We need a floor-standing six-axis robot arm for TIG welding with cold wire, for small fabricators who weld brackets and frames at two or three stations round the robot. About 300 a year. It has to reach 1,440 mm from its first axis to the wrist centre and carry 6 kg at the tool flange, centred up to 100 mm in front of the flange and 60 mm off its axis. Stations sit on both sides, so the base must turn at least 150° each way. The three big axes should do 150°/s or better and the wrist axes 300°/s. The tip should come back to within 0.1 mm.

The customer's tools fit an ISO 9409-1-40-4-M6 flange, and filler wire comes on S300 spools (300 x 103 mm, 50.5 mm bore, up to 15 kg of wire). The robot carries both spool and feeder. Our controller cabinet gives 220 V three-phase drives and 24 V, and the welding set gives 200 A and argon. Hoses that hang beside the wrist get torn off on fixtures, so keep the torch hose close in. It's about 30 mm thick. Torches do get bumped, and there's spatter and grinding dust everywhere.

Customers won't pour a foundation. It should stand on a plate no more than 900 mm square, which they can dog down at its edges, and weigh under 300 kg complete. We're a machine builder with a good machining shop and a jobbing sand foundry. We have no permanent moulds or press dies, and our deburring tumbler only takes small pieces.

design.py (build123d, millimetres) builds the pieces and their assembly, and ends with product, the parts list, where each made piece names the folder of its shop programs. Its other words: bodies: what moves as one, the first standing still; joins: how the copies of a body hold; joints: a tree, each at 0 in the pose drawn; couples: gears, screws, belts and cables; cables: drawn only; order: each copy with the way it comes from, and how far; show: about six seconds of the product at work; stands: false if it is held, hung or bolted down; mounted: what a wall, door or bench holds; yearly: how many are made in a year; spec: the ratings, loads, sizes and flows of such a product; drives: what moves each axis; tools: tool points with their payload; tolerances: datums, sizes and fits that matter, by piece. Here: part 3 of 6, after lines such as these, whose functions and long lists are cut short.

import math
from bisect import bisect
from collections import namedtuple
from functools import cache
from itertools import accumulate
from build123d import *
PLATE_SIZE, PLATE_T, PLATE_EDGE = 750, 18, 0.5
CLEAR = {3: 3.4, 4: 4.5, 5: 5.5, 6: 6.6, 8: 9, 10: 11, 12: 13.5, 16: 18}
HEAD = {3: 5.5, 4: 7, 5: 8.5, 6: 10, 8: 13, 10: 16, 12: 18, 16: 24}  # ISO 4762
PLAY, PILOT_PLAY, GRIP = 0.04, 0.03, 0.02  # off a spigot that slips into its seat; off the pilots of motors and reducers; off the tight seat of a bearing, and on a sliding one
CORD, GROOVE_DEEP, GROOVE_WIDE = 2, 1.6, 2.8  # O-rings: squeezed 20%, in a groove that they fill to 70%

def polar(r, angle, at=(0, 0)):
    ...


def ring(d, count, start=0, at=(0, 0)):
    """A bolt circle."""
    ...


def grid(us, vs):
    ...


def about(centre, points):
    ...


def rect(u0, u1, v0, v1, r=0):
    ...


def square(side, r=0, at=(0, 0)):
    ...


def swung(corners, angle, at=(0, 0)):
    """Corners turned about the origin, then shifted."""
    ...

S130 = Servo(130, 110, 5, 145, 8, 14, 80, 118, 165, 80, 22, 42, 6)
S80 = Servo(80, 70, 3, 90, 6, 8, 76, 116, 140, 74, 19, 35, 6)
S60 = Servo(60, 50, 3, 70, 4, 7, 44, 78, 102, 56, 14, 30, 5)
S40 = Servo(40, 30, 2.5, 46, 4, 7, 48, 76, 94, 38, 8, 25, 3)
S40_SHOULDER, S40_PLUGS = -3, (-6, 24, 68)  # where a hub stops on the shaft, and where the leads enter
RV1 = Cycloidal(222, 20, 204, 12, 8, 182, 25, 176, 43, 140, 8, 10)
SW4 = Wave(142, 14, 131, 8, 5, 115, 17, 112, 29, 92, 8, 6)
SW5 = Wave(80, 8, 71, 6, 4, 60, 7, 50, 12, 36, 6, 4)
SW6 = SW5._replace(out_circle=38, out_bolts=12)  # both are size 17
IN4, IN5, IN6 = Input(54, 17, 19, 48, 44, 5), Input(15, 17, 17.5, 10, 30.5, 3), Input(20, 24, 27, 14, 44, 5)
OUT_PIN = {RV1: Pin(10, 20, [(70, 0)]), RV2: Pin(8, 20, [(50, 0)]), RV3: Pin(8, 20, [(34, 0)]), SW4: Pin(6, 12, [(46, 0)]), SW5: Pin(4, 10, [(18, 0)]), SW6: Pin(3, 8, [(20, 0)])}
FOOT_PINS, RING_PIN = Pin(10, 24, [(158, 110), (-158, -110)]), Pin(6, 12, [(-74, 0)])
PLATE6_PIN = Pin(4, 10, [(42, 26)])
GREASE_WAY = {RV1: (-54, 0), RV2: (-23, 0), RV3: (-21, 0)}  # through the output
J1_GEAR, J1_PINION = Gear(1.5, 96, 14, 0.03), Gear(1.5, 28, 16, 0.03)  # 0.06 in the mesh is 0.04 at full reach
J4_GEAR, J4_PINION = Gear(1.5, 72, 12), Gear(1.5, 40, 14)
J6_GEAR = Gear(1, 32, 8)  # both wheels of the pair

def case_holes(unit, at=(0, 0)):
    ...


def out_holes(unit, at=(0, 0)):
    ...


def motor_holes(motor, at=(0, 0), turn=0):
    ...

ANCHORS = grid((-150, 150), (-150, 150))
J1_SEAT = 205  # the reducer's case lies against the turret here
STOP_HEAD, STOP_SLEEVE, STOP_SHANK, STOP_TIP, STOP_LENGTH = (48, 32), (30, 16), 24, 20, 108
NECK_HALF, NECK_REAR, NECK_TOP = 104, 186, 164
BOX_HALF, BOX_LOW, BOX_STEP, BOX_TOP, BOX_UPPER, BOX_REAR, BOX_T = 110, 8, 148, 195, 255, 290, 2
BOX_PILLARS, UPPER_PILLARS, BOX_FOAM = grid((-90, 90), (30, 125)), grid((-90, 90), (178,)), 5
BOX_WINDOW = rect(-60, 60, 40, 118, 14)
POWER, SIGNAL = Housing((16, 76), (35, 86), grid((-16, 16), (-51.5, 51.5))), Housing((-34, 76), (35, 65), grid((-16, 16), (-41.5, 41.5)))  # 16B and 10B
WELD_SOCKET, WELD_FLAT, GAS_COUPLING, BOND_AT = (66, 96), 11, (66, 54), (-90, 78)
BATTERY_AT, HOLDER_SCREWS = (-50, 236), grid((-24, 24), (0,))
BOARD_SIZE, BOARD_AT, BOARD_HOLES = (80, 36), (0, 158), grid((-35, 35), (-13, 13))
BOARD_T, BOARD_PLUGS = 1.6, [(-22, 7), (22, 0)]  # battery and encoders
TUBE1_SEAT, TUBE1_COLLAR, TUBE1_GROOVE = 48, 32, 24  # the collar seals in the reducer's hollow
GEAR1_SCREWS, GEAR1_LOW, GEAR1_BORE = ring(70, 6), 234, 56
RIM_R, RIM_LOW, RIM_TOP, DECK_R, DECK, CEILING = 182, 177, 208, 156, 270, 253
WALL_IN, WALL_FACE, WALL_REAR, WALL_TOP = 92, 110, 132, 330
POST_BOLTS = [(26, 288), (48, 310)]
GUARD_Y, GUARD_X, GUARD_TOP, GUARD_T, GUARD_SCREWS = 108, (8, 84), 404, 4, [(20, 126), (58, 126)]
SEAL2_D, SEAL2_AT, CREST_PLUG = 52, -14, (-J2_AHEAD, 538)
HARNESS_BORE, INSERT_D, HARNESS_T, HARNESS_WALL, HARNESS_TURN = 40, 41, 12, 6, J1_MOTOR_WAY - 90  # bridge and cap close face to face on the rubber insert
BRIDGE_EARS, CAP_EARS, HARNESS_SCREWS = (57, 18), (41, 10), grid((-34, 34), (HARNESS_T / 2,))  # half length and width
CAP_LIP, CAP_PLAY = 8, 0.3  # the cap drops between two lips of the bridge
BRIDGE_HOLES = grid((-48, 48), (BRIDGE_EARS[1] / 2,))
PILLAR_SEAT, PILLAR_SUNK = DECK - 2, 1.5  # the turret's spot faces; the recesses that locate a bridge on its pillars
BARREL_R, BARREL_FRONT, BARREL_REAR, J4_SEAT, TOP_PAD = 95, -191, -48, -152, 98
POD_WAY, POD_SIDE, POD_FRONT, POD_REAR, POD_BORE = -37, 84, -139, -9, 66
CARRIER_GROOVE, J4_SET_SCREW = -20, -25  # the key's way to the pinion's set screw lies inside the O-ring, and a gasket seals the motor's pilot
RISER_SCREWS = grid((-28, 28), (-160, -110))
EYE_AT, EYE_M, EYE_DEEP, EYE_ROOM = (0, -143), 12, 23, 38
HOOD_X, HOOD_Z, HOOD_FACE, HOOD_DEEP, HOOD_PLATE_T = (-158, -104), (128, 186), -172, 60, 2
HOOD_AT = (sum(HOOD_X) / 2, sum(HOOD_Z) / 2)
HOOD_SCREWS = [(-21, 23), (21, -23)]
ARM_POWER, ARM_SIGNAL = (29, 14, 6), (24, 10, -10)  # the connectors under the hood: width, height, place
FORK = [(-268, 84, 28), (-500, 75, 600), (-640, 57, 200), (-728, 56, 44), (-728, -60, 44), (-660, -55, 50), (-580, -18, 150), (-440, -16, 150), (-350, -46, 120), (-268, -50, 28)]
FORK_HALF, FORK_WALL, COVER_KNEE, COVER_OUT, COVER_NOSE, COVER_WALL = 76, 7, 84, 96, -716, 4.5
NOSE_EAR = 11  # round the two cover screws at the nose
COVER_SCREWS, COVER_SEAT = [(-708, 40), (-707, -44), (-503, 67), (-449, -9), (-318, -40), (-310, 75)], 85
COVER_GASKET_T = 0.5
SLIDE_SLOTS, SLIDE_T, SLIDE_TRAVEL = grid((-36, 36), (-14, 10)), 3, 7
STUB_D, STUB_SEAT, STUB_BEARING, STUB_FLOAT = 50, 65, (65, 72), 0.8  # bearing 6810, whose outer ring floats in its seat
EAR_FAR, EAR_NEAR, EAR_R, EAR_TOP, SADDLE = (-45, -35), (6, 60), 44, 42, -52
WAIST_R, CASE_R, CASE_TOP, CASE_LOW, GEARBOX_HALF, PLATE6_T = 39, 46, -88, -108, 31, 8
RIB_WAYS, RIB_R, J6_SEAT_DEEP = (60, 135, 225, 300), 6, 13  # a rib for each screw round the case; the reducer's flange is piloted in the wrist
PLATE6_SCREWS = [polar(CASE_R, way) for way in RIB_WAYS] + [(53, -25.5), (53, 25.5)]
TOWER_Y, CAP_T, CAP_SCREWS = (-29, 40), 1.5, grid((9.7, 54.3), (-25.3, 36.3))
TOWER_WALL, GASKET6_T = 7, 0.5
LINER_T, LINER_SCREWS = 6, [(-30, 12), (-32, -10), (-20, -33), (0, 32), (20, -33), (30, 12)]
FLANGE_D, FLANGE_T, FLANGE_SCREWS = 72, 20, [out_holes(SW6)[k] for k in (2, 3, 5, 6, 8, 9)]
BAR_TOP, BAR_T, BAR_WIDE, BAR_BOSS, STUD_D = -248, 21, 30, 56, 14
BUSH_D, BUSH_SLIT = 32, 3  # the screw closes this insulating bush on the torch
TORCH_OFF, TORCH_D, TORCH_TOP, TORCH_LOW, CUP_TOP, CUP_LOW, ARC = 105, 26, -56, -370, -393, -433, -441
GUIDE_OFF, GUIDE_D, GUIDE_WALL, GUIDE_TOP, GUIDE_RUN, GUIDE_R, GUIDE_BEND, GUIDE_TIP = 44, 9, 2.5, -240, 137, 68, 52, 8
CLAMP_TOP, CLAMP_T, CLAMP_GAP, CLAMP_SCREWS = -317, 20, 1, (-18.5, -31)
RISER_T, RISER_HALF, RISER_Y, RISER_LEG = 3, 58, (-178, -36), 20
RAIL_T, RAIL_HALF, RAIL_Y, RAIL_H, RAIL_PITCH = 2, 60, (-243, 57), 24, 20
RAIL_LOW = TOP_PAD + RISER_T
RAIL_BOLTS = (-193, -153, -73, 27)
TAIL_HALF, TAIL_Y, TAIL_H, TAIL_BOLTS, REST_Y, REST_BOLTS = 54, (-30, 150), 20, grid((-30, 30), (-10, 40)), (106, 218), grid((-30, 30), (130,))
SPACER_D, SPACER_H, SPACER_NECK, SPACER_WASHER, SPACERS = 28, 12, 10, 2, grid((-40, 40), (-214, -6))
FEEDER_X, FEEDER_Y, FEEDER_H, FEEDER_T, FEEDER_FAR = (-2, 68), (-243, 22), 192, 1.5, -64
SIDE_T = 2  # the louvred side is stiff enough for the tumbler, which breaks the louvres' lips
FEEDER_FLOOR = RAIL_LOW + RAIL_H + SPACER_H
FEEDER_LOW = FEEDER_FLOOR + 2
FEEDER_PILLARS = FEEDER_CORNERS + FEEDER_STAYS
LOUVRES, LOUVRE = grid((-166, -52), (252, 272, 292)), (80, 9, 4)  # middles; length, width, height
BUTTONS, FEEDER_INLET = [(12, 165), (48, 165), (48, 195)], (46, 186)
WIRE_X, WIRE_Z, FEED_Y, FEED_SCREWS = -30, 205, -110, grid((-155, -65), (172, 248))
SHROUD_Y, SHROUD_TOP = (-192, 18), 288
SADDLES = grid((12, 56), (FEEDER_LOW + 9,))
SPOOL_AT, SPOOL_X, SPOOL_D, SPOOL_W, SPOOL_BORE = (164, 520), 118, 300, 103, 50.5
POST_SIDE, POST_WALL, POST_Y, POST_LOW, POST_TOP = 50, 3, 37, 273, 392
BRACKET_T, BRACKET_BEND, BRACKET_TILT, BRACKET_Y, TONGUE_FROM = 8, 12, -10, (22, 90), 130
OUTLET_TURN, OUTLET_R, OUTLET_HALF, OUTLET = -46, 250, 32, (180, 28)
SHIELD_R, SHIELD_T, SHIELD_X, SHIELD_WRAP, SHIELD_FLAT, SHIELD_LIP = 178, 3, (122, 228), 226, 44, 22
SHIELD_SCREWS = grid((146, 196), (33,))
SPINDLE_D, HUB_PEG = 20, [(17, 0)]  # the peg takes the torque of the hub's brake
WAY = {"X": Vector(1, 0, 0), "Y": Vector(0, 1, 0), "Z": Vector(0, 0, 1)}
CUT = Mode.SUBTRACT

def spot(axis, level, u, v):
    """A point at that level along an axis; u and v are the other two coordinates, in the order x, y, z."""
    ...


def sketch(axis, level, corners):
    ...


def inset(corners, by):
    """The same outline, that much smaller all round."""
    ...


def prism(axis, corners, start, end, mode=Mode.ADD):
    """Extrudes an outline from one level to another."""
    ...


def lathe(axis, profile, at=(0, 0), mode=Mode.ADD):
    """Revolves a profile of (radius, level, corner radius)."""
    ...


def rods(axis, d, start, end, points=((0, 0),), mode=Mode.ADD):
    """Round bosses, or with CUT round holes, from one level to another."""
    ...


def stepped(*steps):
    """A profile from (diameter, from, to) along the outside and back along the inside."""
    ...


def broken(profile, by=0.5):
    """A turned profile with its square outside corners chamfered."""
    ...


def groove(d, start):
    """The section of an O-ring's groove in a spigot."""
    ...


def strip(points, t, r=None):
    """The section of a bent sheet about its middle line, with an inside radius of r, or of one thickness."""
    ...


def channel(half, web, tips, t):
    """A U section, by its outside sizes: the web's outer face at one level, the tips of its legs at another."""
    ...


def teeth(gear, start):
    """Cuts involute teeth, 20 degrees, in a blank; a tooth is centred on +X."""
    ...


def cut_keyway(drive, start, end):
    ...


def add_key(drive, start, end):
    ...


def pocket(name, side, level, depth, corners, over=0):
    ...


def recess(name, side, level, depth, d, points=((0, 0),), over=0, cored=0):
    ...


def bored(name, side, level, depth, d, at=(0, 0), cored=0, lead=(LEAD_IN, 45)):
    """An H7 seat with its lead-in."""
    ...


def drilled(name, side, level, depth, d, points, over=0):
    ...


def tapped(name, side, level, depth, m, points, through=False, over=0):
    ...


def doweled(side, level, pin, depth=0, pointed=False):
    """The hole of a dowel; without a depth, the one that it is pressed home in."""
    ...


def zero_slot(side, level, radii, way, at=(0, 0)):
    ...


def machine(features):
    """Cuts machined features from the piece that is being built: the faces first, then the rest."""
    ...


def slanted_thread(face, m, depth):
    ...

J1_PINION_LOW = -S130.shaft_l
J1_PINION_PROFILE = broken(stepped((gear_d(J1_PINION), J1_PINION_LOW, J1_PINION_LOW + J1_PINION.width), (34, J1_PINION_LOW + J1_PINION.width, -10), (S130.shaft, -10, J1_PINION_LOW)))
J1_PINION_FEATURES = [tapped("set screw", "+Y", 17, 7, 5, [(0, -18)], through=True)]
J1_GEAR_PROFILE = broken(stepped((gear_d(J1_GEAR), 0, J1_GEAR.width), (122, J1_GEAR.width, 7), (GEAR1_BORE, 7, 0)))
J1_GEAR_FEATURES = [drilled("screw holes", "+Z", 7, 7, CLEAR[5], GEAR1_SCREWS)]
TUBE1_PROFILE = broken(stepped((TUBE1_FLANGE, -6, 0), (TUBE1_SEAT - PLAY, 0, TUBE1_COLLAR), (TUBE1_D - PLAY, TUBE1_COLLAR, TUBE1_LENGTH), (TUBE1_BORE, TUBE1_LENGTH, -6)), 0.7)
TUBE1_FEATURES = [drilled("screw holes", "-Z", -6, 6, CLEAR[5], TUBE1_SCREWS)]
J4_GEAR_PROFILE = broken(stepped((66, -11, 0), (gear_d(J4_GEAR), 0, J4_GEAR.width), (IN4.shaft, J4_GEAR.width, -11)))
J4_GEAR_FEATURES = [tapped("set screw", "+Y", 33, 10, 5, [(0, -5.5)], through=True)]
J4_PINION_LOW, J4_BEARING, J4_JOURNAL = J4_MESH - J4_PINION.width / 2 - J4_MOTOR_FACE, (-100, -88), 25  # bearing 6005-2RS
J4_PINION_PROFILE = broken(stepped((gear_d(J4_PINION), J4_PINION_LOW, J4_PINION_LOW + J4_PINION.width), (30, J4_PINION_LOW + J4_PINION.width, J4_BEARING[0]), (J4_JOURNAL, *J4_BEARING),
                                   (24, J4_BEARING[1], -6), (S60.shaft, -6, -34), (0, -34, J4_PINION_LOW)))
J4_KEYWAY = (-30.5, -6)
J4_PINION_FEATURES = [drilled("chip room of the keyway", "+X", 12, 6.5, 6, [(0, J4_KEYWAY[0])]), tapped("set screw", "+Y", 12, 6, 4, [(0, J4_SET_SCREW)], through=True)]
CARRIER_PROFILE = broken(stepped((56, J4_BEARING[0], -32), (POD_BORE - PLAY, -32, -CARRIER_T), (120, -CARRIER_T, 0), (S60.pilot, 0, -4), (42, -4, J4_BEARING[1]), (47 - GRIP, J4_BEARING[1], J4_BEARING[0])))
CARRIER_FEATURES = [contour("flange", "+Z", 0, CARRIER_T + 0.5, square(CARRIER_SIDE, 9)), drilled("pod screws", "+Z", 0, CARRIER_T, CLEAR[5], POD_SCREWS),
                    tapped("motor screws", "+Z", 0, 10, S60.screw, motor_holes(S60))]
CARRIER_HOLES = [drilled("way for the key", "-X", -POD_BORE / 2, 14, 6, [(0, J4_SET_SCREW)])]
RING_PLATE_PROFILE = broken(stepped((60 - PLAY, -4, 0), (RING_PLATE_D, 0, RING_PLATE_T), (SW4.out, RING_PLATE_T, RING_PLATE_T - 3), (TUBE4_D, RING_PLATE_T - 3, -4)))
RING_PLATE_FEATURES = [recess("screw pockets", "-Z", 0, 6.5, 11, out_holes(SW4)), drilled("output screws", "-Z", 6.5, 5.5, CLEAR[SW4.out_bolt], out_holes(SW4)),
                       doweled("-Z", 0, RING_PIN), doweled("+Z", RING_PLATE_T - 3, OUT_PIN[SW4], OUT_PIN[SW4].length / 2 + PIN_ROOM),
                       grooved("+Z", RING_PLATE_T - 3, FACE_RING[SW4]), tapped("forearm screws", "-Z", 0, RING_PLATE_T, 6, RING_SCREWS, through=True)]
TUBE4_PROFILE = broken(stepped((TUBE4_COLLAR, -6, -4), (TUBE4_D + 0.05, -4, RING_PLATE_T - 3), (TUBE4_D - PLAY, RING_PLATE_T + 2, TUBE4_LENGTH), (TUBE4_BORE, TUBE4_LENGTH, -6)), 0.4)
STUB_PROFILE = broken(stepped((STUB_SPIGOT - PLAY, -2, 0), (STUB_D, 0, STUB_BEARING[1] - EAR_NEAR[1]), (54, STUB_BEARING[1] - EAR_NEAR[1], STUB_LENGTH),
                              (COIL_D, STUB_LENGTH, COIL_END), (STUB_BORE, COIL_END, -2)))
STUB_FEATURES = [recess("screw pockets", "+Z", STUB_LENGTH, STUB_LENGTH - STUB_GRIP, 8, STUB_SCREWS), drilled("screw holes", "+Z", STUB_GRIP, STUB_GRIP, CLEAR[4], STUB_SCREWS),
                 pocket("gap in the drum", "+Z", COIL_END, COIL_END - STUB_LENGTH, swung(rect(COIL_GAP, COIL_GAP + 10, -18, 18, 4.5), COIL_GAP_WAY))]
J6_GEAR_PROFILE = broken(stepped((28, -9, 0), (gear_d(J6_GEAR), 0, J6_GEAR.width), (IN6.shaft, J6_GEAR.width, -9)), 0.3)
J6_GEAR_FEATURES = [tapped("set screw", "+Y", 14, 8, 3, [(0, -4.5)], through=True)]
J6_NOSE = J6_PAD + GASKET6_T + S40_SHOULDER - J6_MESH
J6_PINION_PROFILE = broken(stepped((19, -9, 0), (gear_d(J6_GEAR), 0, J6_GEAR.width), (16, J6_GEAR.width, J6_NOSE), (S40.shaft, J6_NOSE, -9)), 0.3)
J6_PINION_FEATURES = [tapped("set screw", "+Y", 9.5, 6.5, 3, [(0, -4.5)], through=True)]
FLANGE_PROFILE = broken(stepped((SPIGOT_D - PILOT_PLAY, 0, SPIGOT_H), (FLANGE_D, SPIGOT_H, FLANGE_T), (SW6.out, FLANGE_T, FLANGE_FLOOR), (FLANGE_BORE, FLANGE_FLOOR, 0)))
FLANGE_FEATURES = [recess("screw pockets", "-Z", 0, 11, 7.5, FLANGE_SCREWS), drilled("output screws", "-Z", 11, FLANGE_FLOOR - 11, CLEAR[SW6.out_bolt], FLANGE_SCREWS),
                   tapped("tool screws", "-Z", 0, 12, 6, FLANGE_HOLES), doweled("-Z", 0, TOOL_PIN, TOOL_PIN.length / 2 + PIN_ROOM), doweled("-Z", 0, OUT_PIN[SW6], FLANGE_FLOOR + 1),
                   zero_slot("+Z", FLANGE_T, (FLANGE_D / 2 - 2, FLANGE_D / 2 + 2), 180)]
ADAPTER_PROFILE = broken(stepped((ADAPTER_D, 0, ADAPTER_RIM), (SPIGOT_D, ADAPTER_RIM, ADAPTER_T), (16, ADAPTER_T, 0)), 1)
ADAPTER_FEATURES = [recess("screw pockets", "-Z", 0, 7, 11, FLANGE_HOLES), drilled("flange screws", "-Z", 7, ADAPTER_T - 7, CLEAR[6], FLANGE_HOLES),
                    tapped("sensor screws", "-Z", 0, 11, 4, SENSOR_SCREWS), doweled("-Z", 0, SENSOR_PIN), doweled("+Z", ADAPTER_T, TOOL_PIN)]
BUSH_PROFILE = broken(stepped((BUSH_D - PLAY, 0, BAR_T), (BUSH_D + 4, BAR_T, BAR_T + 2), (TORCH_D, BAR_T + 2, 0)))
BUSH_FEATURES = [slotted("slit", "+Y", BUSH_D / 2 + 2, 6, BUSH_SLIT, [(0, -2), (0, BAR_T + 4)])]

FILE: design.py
STOP_SHOULDER = STOP_SLEEVE[1] - STOP_LENGTH
STOP_PROFILE = broken(stepped((STOP_TIP, -STOP_LENGTH, STOP_SHOULDER), (STOP_SHANK, STOP_SHOULDER, -STOP_HEAD[1] - 3), (STOP_SHANK + 6, -STOP_HEAD[1], -STOP_HEAD[1]),
                              (STOP_HEAD[0] - PLAY, -STOP_HEAD[1], 0), (0, 0, -STOP_LENGTH)), 0.6)
STOP_FEATURES = [tapped("puller thread", "+Z", 0, 16, 8, [(0, 0)])]
SEAL_RING_PROFILE = broken(stepped((S130.pilot + 0.08, SEAL2_AT - 3, -S130.pilot_h - 0.2), (SEAL2_D, -S130.pilot_h - 0.2, SEAL2_AT), (40, SEAL2_AT, SEAL2_AT - 3)))
SPACER_PROFILE = broken(stepped((SPACER_NECK, 0.2 - RAIL_T, 0), (SPACER_D, 0, SPACER_H), (CLEAR[6], SPACER_H, 0.2 - RAIL_T)))  # its neck keeps the bolt off the deck
SPINDLE_LENGTH = SPOOL_X + SPOOL_W + 10 - WALL_FACE
SPINDLE_PROFILE = broken(stepped((SPINDLE_D, 0, SPINDLE_LENGTH), (0, SPINDLE_LENGTH, 0)), 1)
SPINDLE_FEATURES = [tapped("hub bolt", "+Z", SPINDLE_LENGTH, 22, 10, [(0, 0)]), tapped("bracket bolt", "-Z", 0, 22, 10, [(0, 0)])]


def make_j1_pinion():
    with BuildPart() as p:
        lathe("Z", J1_PINION_PROFILE)
        teeth(J1_PINION, J1_PINION_LOW)
        cut_keyway(S130, J1_PINION_LOW, 0)
        machine(J1_PINION_FEATURES)
    return p.part


def make_j1_gear():
    with BuildPart() as p:
        lathe("Z", J1_GEAR_PROFILE)
        teeth(J1_GEAR, 0)
        machine(J1_GEAR_FEATURES)
    return p.part


def make_j1_tube():
    with BuildPart() as p:
        lathe("Z", TUBE1_PROFILE)
        lathe("Z", groove(TUBE1_SEAT, TUBE1_GROOVE), mode=CUT)
        machine(TUBE1_FEATURES)
    return p.part


def make_j4_gear():
    with BuildPart() as p:
        lathe("Z", J4_GEAR_PROFILE)
        teeth(J4_GEAR, 0)
        cut_keyway(IN4, -11, J4_GEAR.width)
        machine(J4_GEAR_FEATURES)
    return p.part


def make_j4_pinion():
    with BuildPart() as p:
        lathe("Z", J4_PINION_PROFILE)
        teeth(J4_PINION, J4_PINION_LOW)
        cut_keyway(S60, *J4_KEYWAY)
        machine(J4_PINION_FEATURES)
    return p.part


def make_j4_carrier():
    with BuildPart() as p:
        lathe("Z", CARRIER_PROFILE)
        lathe("Z", groove(POD_BORE, CARRIER_GROOVE), mode=CUT)
        machine(CARRIER_FEATURES + CARRIER_HOLES)
    return p.part


def make_j4_plate():
    with BuildPart() as p:
        lathe("Z", RING_PLATE_PROFILE)
        machine(RING_PLATE_FEATURES)
    return p.part


def make_j4_tube():
    with BuildPart() as p:
        lathe("Z", TUBE4_PROFILE)
    return p.part


def make_stub_axle():
    with BuildPart() as p:
        lathe("Z", STUB_PROFILE)
        machine(STUB_FEATURES)
    return p.part


def make_j6_gear():
    with BuildPart() as p:
        lathe("Z", J6_GEAR_PROFILE)
        teeth(J6_GEAR, 0)
        cut_keyway(IN6, -9, J6_GEAR.width)
        machine(J6_GEAR_FEATURES)
    return p.part


def make_j6_pinion():
    with BuildPart() as p:
        lathe("Z", J6_PINION_PROFILE)
        teeth(J6_GEAR, 0)
        cut_keyway(S40, -9, J6_NOSE)
        machine(J6_PINION_FEATURES)
    return p.part


def make_tool_flange():
    with BuildPart() as p:
        lathe("Z", FLANGE_PROFILE)
        machine(FLANGE_FEATURES)
    return p.part


def make_adapter():
    with BuildPart() as p:
        lathe("Z", ADAPTER_PROFILE)
        machine(ADAPTER_FEATURES)
    return p.part


def make_torch_bush():
    with BuildPart() as p:
        lathe("Z", BUSH_PROFILE)
        machine(BUSH_FEATURES)
    return p.part


def make_stop_pin():
    with BuildPart() as p:
        lathe("Z", STOP_PROFILE)
        machine(STOP_FEATURES)
    return p.part


def make_seal_ring():
    with BuildPart() as p:
        lathe("Z", SEAL_RING_PROFILE)
    return p.part


def make_spacer():
    with BuildPart() as p:
        lathe("Z", SPACER_PROFILE)
    return p.part


def make_spindle():
    with BuildPart() as p:
        lathe("Z", SPINDLE_PROFILE)
        machine(SPINDLE_FEATURES)
    return p.part


# ================================================================ milled pieces: an outline from z = 0 up, and its features
HOOD_OUTLINE = rect(HOOD_X[0] - HOOD_AT[0], HOOD_X[1] - HOOD_AT[0], HOOD_Z[0] - HOOD_AT[1], HOOD_Z[1] - HOOD_AT[1], 8)
HOOD_INLET, HOOD_EDGE = HOOD_DEEP - 26, 4
HOOD_FEATURES = [pocket("cable room", "-Z", 0, HOOD_DEEP - 6, rect(-21, 21, -21, 23, 16)), drilled("screw holes", "+Z", HOOD_DEEP, HOOD_DEEP, CLEAR[4], HOOD_SCREWS),
                 recess("screw pockets", "+Z", HOOD_DEEP, 20, 8, HOOD_SCREWS), tapped("conduit gland", "-Y", HOOD_Z[0] - HOOD_AT[1], 14, 32, [(0, HOOD_INLET)], through=True)]
RIB_FOOT = 15  # degrees from a rib's middle to where it has run out
PLATE6_RIBS = [swung([(CASE_R - 0.9, -9.4, 4), (CASE_R + RIB_R * 2 ** 0.5, 0, RIB_R), (CASE_R - 0.9, 9.4, 4)], way) for way in RIB_WAYS]
PLATE6_ROUNDS = [[(*polar(CASE_R / math.cos(math.radians((b - a) / 2 - RIB_FOOT)), (a + b) / 2), CASE_R)] for a, b in zip(RIB_WAYS, RIB_WAYS[1:])]
# The gear plate closes the J6 grease room. It is centred on the reducer's spigot, clocked by a dowel and bedded on liquid gasket
PLATE6_OUTLINE = [(CASE_R * 2 ** 0.5 - GEARBOX_HALF, -GEARBOX_HALF, 6), (EAR_NEAR[1], -GEARBOX_HALF, 5), (EAR_NEAR[1], GEARBOX_HALF, 5), (CASE_R * 2 ** 0.5 - GEARBOX_HALF, GEARBOX_HALF, 6),
                  *(corner for rib, arc in zip(PLATE6_RIBS, PLATE6_ROUNDS + [[]]) for corner in rib + arc)]
PLATE6_FEATURES = [bored("reducer seat", "+Z", PLATE6_T, PLATE6_T + 0.5, SW6.spigot), tapped("case screws", "+Z", PLATE6_T, PLATE6_T, SW6.bolt, case_holes(SW6), through=True),
                   drilled("screw holes", "+Z", PLATE6_T, PLATE6_T, CLEAR[4], PLATE6_SCREWS), doweled("+Z", PLATE6_T, PLATE6_PIN), zero_slot("-Z", 0, (FLANGE_D / 2, CASE_R + 2), 180)]
LINER_OUTLINE = [(-38, 38, 34), (-38, -24, 30), (-28, SADDLE + 1, 8), (28, SADDLE + 1, 8), (38, -24, 30), (38, 38, 34)]
LINER_FEATURES = [drilled("ways of the J5 output screws", "-Z", 0, LINER_T, 7.5, out_holes(SW5)), tapped("screw threads", "-Z", 0, LINER_T, 3, LINER_SCREWS, through=True)]
BAR_OUTLINE = [(BAR_WIDE / 2, 20, 4), (-BAR_WIDE / 2, 20, 4), (-BAR_WIDE / 2, 28 - TORCH_OFF, 6.5), (-BAR_BOSS / 2, 15 - TORCH_OFF, 3), (-BAR_BOSS / 2, -24 - TORCH_OFF, 5),
               (BAR_BOSS / 2, -24 - TORCH_OFF, 5), (BAR_BOSS / 2, 15 - TORCH_OFF, 3), (BAR_WIDE / 2, 28 - TORCH_OFF, 6.5)]
BAR_FEATURES = [bored("stud bore", "+Z", BAR_T, BAR_T + 0.5, STUD_D), bored("torch bore", "+Z", BAR_T, BAR_T + 0.5, BUSH_D, (0, -TORCH_OFF))]
BAR_HOLES = [tapped("stud screw", "+X", BAR_WIDE / 2, (BAR_WIDE - STUD_D) / 2 + 1, 8, [(0, BAR_T / 2)], through=True),
             tapped("torch screw", "+X", BAR_BOSS / 2, (BAR_BOSS - BUSH_D) / 2 + 1, 8, [(-TORCH_OFF, BAR_T / 2)], through=True)]
CLAMP_OUTLINE = [(CLAMP_GAP / 2, 18), (CLAMP_GAP / 2, -GUIDE_OFF - 9), (9, -GUIDE_OFF - 9, 6), (9, -14.5, 3.2), (18, -8, 10), (18, 18, 16)]
CLAMP_SEATS = [recess("torch seat", "+Z", CLAMP_T, CLAMP_T + 0.5, TORCH_D), drilled("guide seat", "+Z", CLAMP_T, CLAMP_T, GUIDE_D, [(0, -GUIDE_OFF)])]
CLAMP_HOLES = [drilled("screw holes", "-X", CLAMP_GAP / 2, 10, CLEAR[4], grid(CLAMP_SCREWS, (CLAMP_T / 2,)))]
CLAMP_THREADS = [tapped("screw threads", "-X", CLAMP_GAP / 2, 9, 4, grid(CLAMP_SCREWS, (CLAMP_T / 2,)), through=True)]
GUIDE_MOUTH = Plane(spot("X", 0, *polar(GUIDE_TIP, GUIDE_BEND - 90, polar(GUIDE_R, 180 + GUIDE_BEND, (GUIDE_R, -GUIDE_RUN)))), (1, 0, 0), spot("X", 0, *polar(1, GUIDE_BEND - 90)))
NOZZLE_HOLE = (5, 6)  # thread, depth


def half_clamp(half, wide, *foot):
    """One half of a harness clamp, from the corners at the end of its joint face: an arch between two ears."""
    crown = HARNESS_BORE / 2 + HARNESS_WALL
    side = [*foot, (half, wide, 2), (crown + 12 - wide, wide, 6.5), (12, crown, 18)]
    return side + [(-u, v, r) for u, v, r in side[::-1]]


CAP_REGISTER = CAP_EARS[0] + CAP_PLAY / 2
BRIDGE_OUTLINE = half_clamp(*BRIDGE_EARS, (CAP_REGISTER, 0, 3.5), (CAP_REGISTER, -CAP_LIP, 2), (BRIDGE_EARS[0], -CAP_LIP, 2))
HARNESS_CAP_OUTLINE = half_clamp(*CAP_EARS, (CAP_EARS[0], 0, 4))
INSERT_SEAT = recess("insert seat", "+Z", HARNESS_T, HARNESS_T + 0.5, HARNESS_BORE)
BRIDGE_FEATURES = [INSERT_SEAT, drilled("pillar screws", "+Z", HARNESS_T, HARNESS_T, CLEAR[6], BRIDGE_HOLES), recess("pillar seats", "-Z", 0, PILLAR_SUNK, 12, BRIDGE_HOLES)]
BRIDGE_THREADS = [tapped("cap screws", "-Y", 0, 12, 4, HARNESS_SCREWS)]
HARNESS_CAP_HOLES = [drilled("screw holes", "-Y", 0, CAP_EARS[1], CLEAR[4], HARNESS_SCREWS)]


def make_hood():
    with BuildPart() as p:
        prism("Z", HOOD_OUTLINE, 0, HOOD_DEEP)
        fillet(p.faces().sort_by(Axis.Z)[-1].edges(), HOOD_EDGE)
        machine(HOOD_FEATURES)
    return p.part


def make_gear_plate():
    with BuildPart() as p:
        prism("Z", PLATE6_OUTLINE, 0, PLATE6_T)
        machine(PLATE6_FEATURES)
    return p.part


def make_liner():
    with BuildPart() as p:
        prism("Z", LINER_OUTLINE, 0, LINER_T)
        machine(LINER_FEATURES)
    return p.part


def make_torch_bar():
    with BuildPart() as p:
        prism("Z", BAR_OUTLINE, 0, BAR_T)
        machine(BAR_FEATURES + BAR_HOLES)
    return p.part


def make_clamp_cap():
    with BuildPart() as p:
        prism("Z", CLAMP_OUTLINE, 0, CLAMP_T)
        machine(CLAMP_SEATS + CLAMP_HOLES)
    return p.part


def make_clamp_back():
    with BuildPart() as p:
        prism("Z", CLAMP_OUTLINE, 0, CLAMP_T)
        machine(CLAMP_SEATS + CLAMP_THREADS)
    return p.part


def make_harness_bridge():
    with BuildPart() as p:
        prism("Z", BRIDGE_OUTLINE, 0, HARNESS_T)
        machine(BRIDGE_FEATURES + BRIDGE_THREADS)
    return p.part


def make_harness_cap():
    with BuildPart() as p:
        prism("Z", HARNESS_CAP_OUTLINE, 0, HARNESS_T)
        machine([INSERT_SEAT, *HARNESS_CAP_HOLES])
    return p.part


def make_wire_guide():
    with BuildPart() as p:
        with BuildLine(Plane.YZ):
            run = Line((0, 0), (0, -GUIDE_RUN))
            bend = JernArc(run @ 1, run % 1, GUIDE_R, GUIDE_BEND)
            Line(bend @ 1, bend @ 1 + (bend % 1) * GUIDE_TIP)
        with BuildSketch():
            Circle(GUIDE_D / 2)
            Circle(GUIDE_D / 2 - GUIDE_WALL, mode=CUT)
        sweep()
        slanted_thread(GUIDE_MOUTH, *NOZZLE_HOLE)
    return p.part


# ================================================================ sheet, plate and tube
def tray_walls(axis, u, v, web, tips, t):
    """A tray that opens along X or Y: a web with four flanges, and a relief and a small gap at each corner."""
    across = "Y" if axis == "X" else "X"
    for span, length, way in ((u, v, "Z"), (v, u, across)):
        middle, half = sum(span) / 2, (span[1] - span[0]) / 2
        flat = [(middle + a, b, r) for a, b, r in channel(half, web, tips, t)]
        first = (axis, way) in (("X", "Z"), ("X", "Y"), ("Y", "X"))
        prism(way, [(b, a, r) if first else (a, b, r) for a, b, r in flat], length[0] + 2 * t + 0.5, length[1] - 2 * t - 0.5)
    start = web + math.copysign(3 * t, tips - web)
    for a, b in ((u[0], u[0] + t), (u[1] - t, u[1])):
        prism(axis, rect(a, b, *v), start, tips)
    for a, b in ((v[0], v[0] + t), (v[1] - t, v[1])):
        prism(axis, rect(u[0] + t + 0.4, u[1] - t - 0.4, a, b), start, tips)


def perforations(y, z):
    return [(y[0] + RAIL_PITCH / 2 + RAIL_PITCH * k, z) for k in range(int((y[1] - y[0]) / RAIL_PITCH))]


PLATE_OUTLINE = square(PLATE_SIZE, 2)
PLATE_HOLES = [tapped("anchor threads", "+Z", PLATE_T, PLATE_T, 16, ANCHORS, through=True), doweled("+Z", PLATE_T, FOOT_PINS, pointed=True)]
LID_HOLES, RAIL_NUTS = [at for socket in (POWER, SIGNAL) for at in about(socket.at, socket.screws)], grid(RAIL_BOLTS, (RAIL_LOW + RAIL_H / 2,))
POST_HOLES = [drilled("bolt holes", "+X", WALL_FACE + POST_SIDE, POST_SIDE, CLEAR[10], POST_BOLTS)]
SHROUD_PILLARS = [(SHROUD_Y[0] + 16, SHROUD_TOP - 14), (SHROUD_Y[1] - 30, FEEDER_LOW + 40)]
RATING_SIZE, RATING_AT = (88, 88, 1), (238, 76)


def make_floor_plate():
    with BuildPart() as p:
        prism("Z", PLATE_OUTLINE, 0, PLATE_T)
        chamfer(p.faces().sort_by(Axis.Z)[-1].edges(), PLATE_EDGE)
        machine(PLATE_HOLES)
    return p.part


@cache
def make_connector_box():
    with BuildPart() as p:
        tray_walls("Y", (-BOX_HALF, BOX_HALF), (BOX_LOW, BOX_TOP), NECK_REAR, BOX_REAR - BOX_T, BOX_T)
        step = BOX_STEP - BOX_T
        prism("X", [(BOX_UPPER - BOX_T, BOX_TOP + 1), (BOX_UPPER - BOX_T, step, 2), (BOX_REAR - BOX_T, step, 3), (BOX_REAR - BOX_T, step - 6), (BOX_REAR, step - 6), (BOX_REAR, BOX_TOP + 1)], -BOX_HALF, BOX_HALF, CUT)
        prism("Y", BOX_WINDOW, NECK_REAR, NECK_REAR + BOX_T, CUT)
        rods("Y", CLEAR[5], NECK_REAR, NECK_REAR + BOX_T, [*BOX_PILLARS, *UPPER_PILLARS, BOND_AT], CUT)
        rods("Y", 4.2, NECK_REAR, NECK_REAR + BOX_T, about(BOARD_AT, BOARD_HOLES), CUT)
        rods("Z", CLEAR[4], BOX_LOW, BOX_LOW + BOX_T, about(BATTERY_AT, HOLDER_SCREWS), CUT)
    return p.part


def make_box_lid():
    rear, upper, step = BOX_REAR - BOX_T / 2, BOX_UPPER - BOX_T / 2, BOX_STEP - BOX_T / 2
    with BuildPart() as p:
        prism("X", strip([(rear, BOX_LOW), (rear, step), (upper, step), (upper, BOX_TOP)], BOX_T), -BOX_HALF, BOX_HALF)
        rods("Y", CLEAR[5], BOX_REAR - BOX_T, BOX_REAR, BOX_PILLARS, CUT)
        rods("Y", CLEAR[5], BOX_UPPER - BOX_T, BOX_UPPER, UPPER_PILLARS, CUT)
        for (x, z), (wide, high), _ in (POWER, SIGNAL):
            prism("Y", rect(x - wide / 2, x + wide / 2, z - high / 2, z + high / 2, 2), BOX_REAR - BOX_T, BOX_REAR, CUT)
        rods("Y", CLEAR[4], BOX_REAR - BOX_T, BOX_REAR, LID_HOLES, CUT)
        rods("Y", 16.4, BOX_REAR - BOX_T, BOX_REAR, [GAS_COUPLING], CUT)
        rods("Y", 24.4, BOX_REAR - BOX_T, BOX_REAR, [WELD_SOCKET], CUT)
        prism("Y", square(14, 0, (WELD_SOCKET[0] + WELD_FLAT + 7.2, WELD_SOCKET[1])), BOX_REAR - BOX_T, BOX_REAR)  # the flat holds the socket against its plug's twist
    return p.part


def make_rating_plate():
    with BuildPart() as p:
        with BuildSketch():
            RectangleRounded(*RATING_SIZE[:2], 3)
        extrude(amount=RATING_SIZE[2])
    return p.part


def make_battery_board():
    with BuildPart() as p:
        with BuildSketch():
            Rectangle(*BOARD_SIZE)
            with Locations(*BOARD_HOLES):
                Circle(1.6, mode=CUT)
        extrude(amount=BOARD_T)
    return p.part


def make_cable_guard():
    foot = DECK + GUARD_T / 2
    with BuildPart() as p:
        prism("X", strip([(GUARD_Y, GUARD_TOP), (GUARD_Y, foot), (GUARD_Y + 28, foot)], GUARD_T), *GUARD_X)
        rods("Z", CLEAR[6], DECK, DECK + GUARD_T, GUARD_SCREWS, CUT)
    return p.part

def make_motor_plate():
    with BuildPart() as p:
        with BuildSketch():
            add(sketch("Z", 0, rect(-45, 45, -22, 21, 5)))
            Circle(S40.pilot / 2 + 0.15, mode=CUT)
            with Locations(*motor_holes(S40)[1::2]):
                Circle(CLEAR[4] / 2 - 0.1, mode=CUT)
            with Locations(*SLIDE_SLOTS):
                SlotOverall(CLEAR[4] + SLIDE_TRAVEL, CLEAR[4], mode=CUT)
        extrude(amount=SLIDE_T)
    return p.part


def make_ear_cap():
    with BuildPart() as p:
        prism("Z", rect(*EAR_NEAR, *TOWER_Y, 3), 0, CAP_T)
        rods("Z", CLEAR[3], 0, CAP_T, CAP_SCREWS, CUT)
    return p.part


def make_cover_gasket():
    with BuildPart() as p:
        prism("Z", FORK, 0, COVER_GASKET_T)
        prism("Z", inset(FORK, FORK_WALL - 1), 0, COVER_GASKET_T, CUT)
        rods("Z", 13, 0, COVER_GASKET_T, COVER_SCREWS[2:])
        rods("Z", 2 * NOSE_EAR, 0, COVER_GASKET_T, COVER_SCREWS[:2])
        rods("Z", CLEAR[4], 0, COVER_GASKET_T, COVER_SCREWS, CUT)
    return p.part


def make_hood_plate():
    with BuildPart() as p:
        prism("Z", HOOD_OUTLINE, -HOOD_PLATE_T, 0)
        rods("Z", CLEAR[4], -HOOD_PLATE_T, 0, HOOD_SCREWS, CUT)
        for wide, high, v in (ARM_POWER, ARM_SIGNAL):
            prism("Z", rect(-wide / 2, wide / 2, v - high / 2, v + high / 2, 1), -HOOD_PLATE_T, 0, CUT)
    return p.part


def make_riser():
    with BuildPart() as p:
        prism("Y", channel(RISER_HALF, RAIL_LOW, RAIL_LOW - RISER_LEG, RISER_T), *RISER_Y)
        rods("Z", CLEAR[6], TOP_PAD, RAIL_LOW, RISER_SCREWS, CUT)
        rods("Z", EYE_ROOM, TOP_PAD, RAIL_LOW, [EYE_AT], CUT)
    return p.part


def make_rail():
    with BuildPart() as p:
        prism("Y", channel(RAIL_HALF - RAIL_T, RAIL_LOW, RAIL_LOW + RAIL_H - 2 * RAIL_T, RAIL_T), *RAIL_Y)
        rods("Z", CLEAR[6], RAIL_LOW, RAIL_LOW + RAIL_T, RISER_SCREWS, CUT)
        rods("Z", EYE_ROOM, RAIL_LOW, RAIL_LOW + RAIL_T, [EYE_AT], CUT)
        rods("Z", CLEAR[5], RAIL_LOW, RAIL_LOW + RAIL_T, TAIL_BOLTS, CUT)
        rods("X", 6.4, -RAIL_HALF, RAIL_HALF, RAIL_NUTS, CUT)  # for self-clinching nuts M5
    return p.part


def make_deck():
    top = RAIL_LOW + RAIL_H
    with BuildPart() as p:
        prism("Y", channel(RAIL_HALF, top, RAIL_LOW + RAIL_T, RAIL_T), *RAIL_Y)
        rods("X", CLEAR[5], -RAIL_HALF, RAIL_HALF, perforations(RAIL_Y, top - RAIL_H / 2), CUT)
        rods("Z", SPACER_NECK + 0.4, top - RAIL_T, top, SPACERS, CUT)
    return p.part


def make_tail():
    with BuildPart() as p:
        prism("Y", channel(TAIL_HALF, RAIL_LOW, RAIL_LOW - TAIL_H, RAIL_T), *TAIL_Y)
        rods("X", CLEAR[5], -TAIL_HALF, TAIL_HALF, perforations(TAIL_Y, RAIL_LOW - 12), CUT)
        rods("Z", CLEAR[5], RAIL_LOW - RAIL_T, RAIL_LOW, TAIL_BOLTS + REST_BOLTS, CUT)
    return p.part


def make_hose_rest():
    with BuildPart() as p:
        prism("Y", channel(TAIL_HALF, RAIL_LOW, RAIL_LOW + TAIL_H, RAIL_T), *REST_Y)
        rods("X", CLEAR[5], -TAIL_HALF, TAIL_HALF, perforations(REST_Y, RAIL_LOW + 12), CUT)
        rods("Z", CLEAR[5], RAIL_LOW, RAIL_LOW + RAIL_T, REST_BOLTS, CUT)
    return p.part


def make_feeder_floor():
    with BuildPart() as p:
        prism("Z", rect(FEEDER_FAR, FEEDER_X[1], *FEEDER_Y, 3), FEEDER_FLOOR, FEEDER_LOW)
        rods("Z", CLEAR[6], FEEDER_FLOOR, FEEDER_LOW, SPACERS, CUT)
    return p.part


def make_feeder_case():
    web = (FEEDER_X[0], FEEDER_X[0] + FEEDER_T)
    with BuildPart() as p:
        tray_walls("X", FEEDER_Y, (FEEDER_LOW, FEEDER_LOW + FEEDER_H), FEEDER_X[0], FEEDER_X[1] - FEEDER_T, FEEDER_T)
        rods("X", CLEAR[4], *web, FEEDER_PILLARS + SHROUD_PILLARS, CUT)
        rods("X", CLEAR[5], *web, FEED_SCREWS, CUT)
        rods("X", 48, *web, [(FEED_Y, WIRE_Z - 15)], CUT)
        rods("Z", CLEAR[6], FEEDER_LOW, FEEDER_LOW + FEEDER_T, SPACERS[2:], CUT)
        rods("Y", 12, FEEDER_Y[0], FEEDER_Y[0] + FEEDER_T, BUTTONS, CUT)
        rods("Y", CLEAR[4], FEEDER_Y[0], FEEDER_Y[0] + FEEDER_T, SADDLES, CUT)
        rods("Y", 16.4, FEEDER_Y[1] - FEEDER_T, FEEDER_Y[1], [FEEDER_INLET], CUT)
    return p.part


def make_feeder_side():
    length, wide, high = LOUVRE
    with BuildPart() as p:
        prism("Z", rect(*FEEDER_Y, FEEDER_LOW, FEEDER_LOW + FEEDER_H), 0, SIDE_T)
        rods("Z", CLEAR[4], 0, SIDE_T, FEEDER_PILLARS, CUT)
        for u, v in LOUVRES:
            for z, mode in ((SIDE_T, Mode.ADD), (0, CUT)):
                mouth = [(u - length / 2, z), (u + length / 2, z), (u + length / 2 - high, z + high), (u - length / 2 + high, z + high)]
                back = [(u - length / 2, z), (u + length / 2, z), (u + length / 2 - 0.02, z + 0.02), (u - length / 2 + 0.02, z + 0.02)]
                loft([sketch("Y", v - wide / 2, mouth), sketch("Y", v + wide / 2, back)], ruled=True, mode=mode)
    return p.part


def make_feeder_shroud():
    with BuildPart() as p:
        tray_walls("X", SHROUD_Y, (FEEDER_LOW + 21, SHROUD_TOP), FEEDER_FAR, FEEDER_X[0], FEEDER_T)
        prism("Y", [(WIRE_X - 11, WIRE_Z - 11, 10), (5, WIRE_Z - 11), (5, WIRE_Z + 11), (WIRE_X - 11, WIRE_Z + 11, 10)], *SHROUD_Y, CUT)
        rods("X", CLEAR[4], FEEDER_FAR, FEEDER_FAR + FEEDER_T, SHROUD_PILLARS, CUT)
    return p.part


def make_spool_post():
    x, y = WALL_FACE + POST_SIDE / 2, POST_Y
    with BuildPart() as p:
        prism("Z", square(POST_SIDE, 2 * POST_WALL, (x, y)), POST_LOW, POST_TOP + POST_SIDE)
        prism("Z", square(POST_SIDE - 2 * POST_WALL, POST_WALL, (x, y)), POST_LOW, POST_TOP + POST_SIDE, CUT)
        split(bisect_by=Plane((x, y, POST_TOP), z_dir=(0, 1, 1)), keep=Keep.BOTTOM)
        machine(POST_HOLES)
    return p.part


def make_spool_bracket():
    front, rear, foot = POST_Y - 20 - SPOOL_AT[0], POST_Y + 20 - SPOOL_AT[0], WALL_TOP + 4 - SPOOL_AT[1]
    web, t, (inner, outer) = WALL_FACE - BRACKET_T / 2, BRACKET_T, (OUTLET[0] + s * OUTLET_HALF for s in (-1, 1))
    top, root, turn = SHIELD_R + t / 2, WALL_FACE + BRACKET_BEND + 4, math.radians(-OUTLET_TURN)
    leg = swung([(front, -10, 40), (front, foot, 3), (rear, foot, 3)], -BRACKET_TILT)
    knee, tip = ((OUTLET_R + t / 2 - top * math.cos(turn)) / math.sin(turn), top), *swung([(OUTLET[1] + OUTLET_HALF, OUTLET_R + t / 2)], OUTLET_TURN)
    with BuildPart() as p:
        prism("X", [*leg, (46, -24, 40), (BRACKET_Y[1], 140, 30), *((y, SHIELD_R - BRACKET_BEND) for y in BRACKET_Y[::-1]), (BRACKET_Y[0], 130, 40)], WALL_FACE - t, WALL_FACE)
        prism("Y", strip([(web, SHIELD_R - BRACKET_BEND - 6), (web, top), (root, top)], t, BRACKET_BEND), *BRACKET_Y)
        prism("Z", [(root, BRACKET_Y[0]), (outer, BRACKET_Y[0], 6), (outer, TONGUE_FROM), (inner, TONGUE_FROM), (root, BRACKET_Y[1])], SHIELD_R, SHIELD_R + t)
        prism("X", strip([(TONGUE_FROM, top), knee, tip], t, BRACKET_BEND), inner, outer)
        add(Rot(OUTLET_TURN, 0, 0) * rods("Z", 16.5, OUTLET_R - 1, OUTLET_R + t + 1, [OUTLET], Mode.PRIVATE), mode=CUT)
        rods("X", CLEAR[10], WALL_FACE - t, WALL_FACE, mode=CUT)
        rods("X", 6, WALL_FACE - t, WALL_FACE, HUB_PEG, CUT)
        rods("Z", 6, SHIELD_R, SHIELD_R + t, SHIELD_SCREWS, CUT)
    return p.part


def make_spool_shield():
    with BuildPart() as p:
        with BuildSketch(Plane.YZ.offset(SHIELD_X[0])):
            with BuildLine():
                wrap, lip = [[CenterArc((y, 0), r, 90, angle) for r in (SHIELD_R, SHIELD_R - SHIELD_T)] for y, angle in ((0, SHIELD_WRAP), (SHIELD_FLAT, -SHIELD_LIP))]
                for a, b in zip(wrap, lip):
                    Line(a @ 0, b @ 0)
                for a, b in (wrap, lip):
                    Line(a @ 1, b @ 1)
            make_face()
        extrude(amount=SHIELD_X[1] - SHIELD_X[0], dir=WAY["X"])
        rods("Z", CLEAR[5], SHIELD_R - SHIELD_T, SHIELD_R, SHIELD_SCREWS, CUT)
    return p.part


# ================================================================ bought parts
def notched(m):
    """The section of a motor's frame: a square with room at the corners for its screws."""
    a, b = m.flange / 2, m.circle / 2 / 2 ** 0.5 - (HEAD[m.screw] / 2 + 1.5) * (m is not S40) + 1.5 * (m is S40)
    return [c for k in range(4) for c in swung([(a, b, a / 24), (b, b, (a - b) / 3), (b, a, a / 24)], 90 * k)]


def journal(m):
    return m.shaft + 2 * (m is S40)


@cache
def make_stator(m):
    with BuildPart() as p:
        prism("Z", square(m.flange, m.flange / 10), 0, m.plate)
        rods("Z", m.pilot - PILOT_PLAY, -m.pilot_h, 0)
        prism("Z", notched(m), m.plate, m.stack)
        if m is S130:
            for k, u in grid(range(4), (-38, -31, -24, 24, 31, 38)):
                prism("Z", swung(rect(m.flange / 2 - 2.5, m.flange, u - 1.5, u + 1.5), 90 * k), m.plate + 4, m.stack - 6, CUT)  # cooling grooves
            rods("Z", 8, m.stack, m.stack + 5, grid((-57, 57), (-36, 36)))  # heads of the tie bolts
        rods("Z", m.screw if m is S40 else CLEAR[m.screw], 0, m.plate, motor_holes(m), CUT)
        lathe("Z", stepped((journal(m) + 0.08, -m.pilot_h, m.plate), (m.flange / 2 + 1, m.plate, m.stack - 4), (m.shaft + 0.08, m.stack - 4, m.stack), (0, m.stack, -m.pilot_h)), mode=CUT)
    return p.part


@cache
def make_rotor(m):
    with BuildPart() as p:
        lathe("Z", broken(stepped((m.shaft, -m.shaft_l, m.plate + 0.1), (m.flange / 2, m.plate + 0.1, m.stack - 4.1), (m.shaft, m.stack - 4.1, m.stack - 1), (0, m.stack - 1, -m.shaft_l))))
        add_key(m, 2 - m.shaft_l, -m.pilot_h - 7)
        if m is S40:
            rods("Z", journal(m), S40_SHOULDER, m.plate + 1)
        if m in INPUT_D:
            rods("Z", 6, -m.shaft_l, 16 - m.shaft_l, mode=CUT)
    return p.part


@cache
def make_brake(m):
    with BuildPart() as p:
        if m is S130:
            lathe("Z", [(0, m.stack), (61, m.stack), (61, m.brake - 4), (56, m.brake), (0, m.brake)])
            for angle in range(-40, 41, 8):
                for side in (0, 180, 270):
                    prism("Z", swung(rect(57, 66, -2, 2), side + angle), m.stack + 10, m.brake - 8, CUT)  # fins
            prism("Y", rect(-34, 34, m.stack, m.brake - 2, 3), 40, 70)
            prism("Y", rect(-20, 20, m.stack - 8, m.stack + 32, 3), 65, 84)
            rods("Z", 8, m.brake - 2, m.brake + 3, ring(98, 6))
        else:
            prism("Z", notched(m), m.stack, m.brake)
    return p.part


@cache
def make_encoder(m):
    with BuildPart() as p:
        lathe("Z", [(0, m.brake), (m.cap / 2, m.brake), (m.cap / 2 - 1, m.length, m.cap / 16), (0, m.length)])
        if m is S130:
            prism("Y", rect(-16, 16, m.brake + 6, m.length - 5, 3), 20, m.cap / 2 + 4)
    return p.part


POWER_PLUG, ENCODER_PLUG = (84, 92, 17, 66, 36), (44, 142, 10.5, 30, 30)  # on the 130 motor: foot, place along the axis, radius, height, reach


@cache
def make_angle_plug(foot, along, r, high, reach):
    with BuildPart() as p:
        lathe("Y", stepped((2 * r, foot, foot + 0.25 * high), (2.2 * r, foot + 0.25 * high, foot + 0.45 * high), (1.8 * r, foot + 0.45 * high, foot + 0.52 * high),
                           (2.1 * r, foot + 0.52 * high, foot + 0.68 * high), (1.5 * r, foot + 0.68 * high, foot + high), (0, foot + high, foot)), (0, along))
        with Locations((0, foot + high, along)):
            Sphere(0.8 * r)
        lathe("Z", stepped((1.4 * r, along, along + 0.5 * reach), (1.7 * r, along + 0.5 * reach, along + reach), (0, along + reach, along)), (0, foot + high))
    return p.part


@cache
def make_motor_plugs(m):
    with BuildPart() as p:
        if m is S40:
            x, y, z = S40_PLUGS
            prism("Y", rect(x - 10, x + 10, z, z + 18, 2), y - 4, y + 4)
        else:
            prism("Y", rect(-12, 12, m.stack - 22, m.stack - 1, 3), m.flange / 2, m.flange / 2 + 13)
            prism("Y", rect(-9, 9, m.stack - 1, m.brake - 8, 2), m.flange / 2, m.flange / 2 + 9)
    return p.part


def make_flange_gasket():
    with BuildPart() as p:
        prism("Z", square(S40.flange, 4), -GASKET6_T, 0)
        rods("Z", S40.pilot, -GASKET6_T, 0, mode=CUT)
        rods("Z", 4.1, -GASKET6_T, 0, motor_holes(S40)[::2], CUT)
    return p.part


CASE_GROOVE = 4  # from a reducer's flange to its O-ring's groove


def race(u):
    """The diameter at which a cycloidal reducer's output turns in its case."""
    return min(u.out - 4, u.spigot - 18)


def output_holes(u, depth):
    """The threads and the dowel hole in a reducer's output."""
    pin = OUT_PIN[u]
    rods("Z", u.out_bolt, -u.proud, depth - u.proud, out_holes(u), CUT)
    rods("Z", pin.d, -u.proud, pin.length / 2 - u.proud, pin.points, CUT)


def make_cycloidal_case(u):
    low, d = -u.flange - 15 * (u is RV1), race(u) + 0.08
    with BuildPart() as p:
        lathe("Z", broken(stepped((u.spigot + 4, low, -u.flange), (u.d, -u.flange, 0), (u.spigot - PILOT_PLAY, 0, u.deep), (d, u.deep, u.deep - 12), (d + 6, u.deep - 12, 9), (d, 9, low)) if u is RV1 else
                          stepped((u.d, low, 0), (u.spigot - PILOT_PLAY, 0, u.deep), (d, u.deep, u.deep - 12), (d + 6, u.deep - 12, 9), (d, 9, low))))
        lathe("Z", groove(u.spigot, CASE_GROOVE), mode=CUT)
        rods("Z", CLEAR[u.bolt], -u.flange, 0, case_holes(u), CUT)
    return p.part


def make_cycloidal_output(u, bore):
    d = race(u)
    with BuildPart() as p:
        lathe("Z", stepped((d, -u.proud + 1, 9.05), (d + 6, 9.05, u.deep - 12.05), (d, u.deep - 12.05, u.deep - 1), (bore + 0.1, u.deep - 1, -u.proud + 1)))
        lathe("Z", broken(stepped((u.out - PILOT_PLAY, -u.proud, 7 - u.proud), (TUBE1_SEAT if u is RV1 else bore + 0.1, 7 - u.proud, -u.proud))))
        if u is RV1:
            lathe("Z", stepped((bore + 1, 7 - u.proud, 9.95), (TUBE1_SEAT, 9.95, 7 - u.proud)))
            rods("Z", bore + 6.1, 9.95, 17.05, mode=CUT)
        rods("Z", 8, -u.proud, u.deep, [GREASE_WAY[u]], CUT)
        output_holes(u, 20)
    return p.part


def make_centre_input():
    top = GEAR1_LOW - J1_SEAT
    with BuildPart() as p:
        lathe("Z", stepped((90, 10, 17), (84, 17, top), (GEAR1_BORE - PLAY, top, top + 6), (46, top + 6, 10)))
        rods("Z", 5, top - 12, top, GEAR1_SCREWS, CUT)
    return p.part


INPUT_D = {S130: 36, S80: 30}


def make_input_gear(m):
    """The input gear of a cycloidal reducer, keyed on the motor's shaft and drawn on by an end screw."""
    with BuildPart() as p:
        lathe("Z", broken(stepped((INPUT_D[m], -m.shaft_l - 32, -m.pilot_h - 0.5), (m.shaft, -m.pilot_h - 0.5, -m.shaft_l), (CLEAR[6], -m.shaft_l, -m.shaft_l - 18), (12, -m.shaft_l - 18, -m.shaft_l - 32))))
        cut_keyway(m, -m.shaft_l, 0)
    return p.part


def make_j4_case():
    u = SW4
    with BuildPart() as p:
        lathe("Z", broken(stepped((u.d, -u.flange, 0), (u.spigot - PILOT_PLAY, 0, u.deep), (IN4.journal + 0.08, u.deep, 4), (104.08, 4, -6), (98.08, -6, -u.flange))))
        lathe("Z", groove(u.spigot, CASE_GROOVE), mode=CUT)
        rods("Z", CLEAR[u.bolt], -u.flange, 0, case_holes(u), CUT)
    return p.part


def make_j4_output():
    u = SW4
    with BuildPart() as p:
        lathe("Z", stepped((u.out - PLAY, -u.proud, -u.flange - 0.5), (98, -u.flange - 0.5, -5.95), (104, -5.95, 3.95), (70.2, 3.95, -10), (38, -10, -u.proud)))
        output_holes(u, 13)
    return p.part


def make_j4_generator():
    with BuildPart() as p:
        lathe("Z", stepped((70, -9.9, 3.9), (IN4.journal, 3.9, IN4.shoulder), (IN4.shaft, IN4.shoulder, IN4.end), (38, IN4.end, -9.9)))
        add_key(IN4, IN4.shoulder + 2, IN4.end - 3)
    return p.part


def make_wave_case(u, drive):
    """The fixed part of a flat strain wave unit, whose spigot is on the output's side."""
    with BuildPart() as p:
        lathe("Z", stepped((u.spigot - PILOT_PLAY, -u.deep, 0), (u.d - PILOT_PLAY, 0, u.flange), (54, u.flange, drive.housing), (drive.journal + 0.08, drive.housing, 4), (u.out + 4.08, 4, -2), (u.out + 0.08, -2, -u.deep)))
        rods("Z", CLEAR[u.bolt], 0, u.flange, case_holes(u), CUT)
    return p.part


def make_wave_output(u):
    with BuildPart() as p:
        lathe("Z", stepped((u.out - PLAY, -u.proud, -1.95), (u.out + 4, -1.95, 3.95), (30.2, 3.95, -2), (0, -2, -u.proud)))
        output_holes(u, 9)
    return p.part


def make_wave_generator(drive):
    with BuildPart() as p:
        lathe("Z", stepped((30, -1.9, 3.9), (drive.journal, 3.9, drive.shoulder), (drive.shaft, drive.shoulder, drive.end), (0, drive.end, -1.9)))
        add_key(drive, drive.shoulder + 1.5, drive.end - 1.5)
        if drive is IN5:
            rods("Z", 4, drive.end - 10, drive.end, mode=CUT)
    return p.part


@cache
def make_ring(bore, d, wide):
    """A lip seal, a washer or one ring of a bearing."""
    with BuildPart() as p:
        lathe("Z", stepped((d, 0, wide), (bore, wide, 0)))
    return p.part


def make_wrist_bearing(outer):
    """One ring of the deep groove bearing; the balls are one bead on the inner ring"""
    pitch, wide, ball = (STUB_D + STUB_SEAT) / 2, STUB_BEARING[1] - STUB_BEARING[0], 4
    with BuildPart() as p:
        add(make_ring(pitch + 1.5, STUB_SEAT, wide) if outer else make_ring(STUB_D, pitch - 1.5, wide))
        with Locations((0, 0, wide / 2)):
            Torus(pitch / 2, (ball + PLAY * outer) / 2, mode=CUT if outer else Mode.ADD)
    return p.part


@cache
def make_o_ring(spigot):
    with BuildPart() as p:
        Torus(spigot / 2 - GROOVE_DEEP + CORD / 2, CORD / 2)
    return p.part


def make_face_ring(bore):
    return make_o_ring(bore + 2 * GROOVE_DEEP)


@cache
def make_dowel(d, length):
    with BuildPart() as p:
        lathe("Z", broken(stepped((d, 0, length), (0, length, 0)), 0.3))
    return p.part
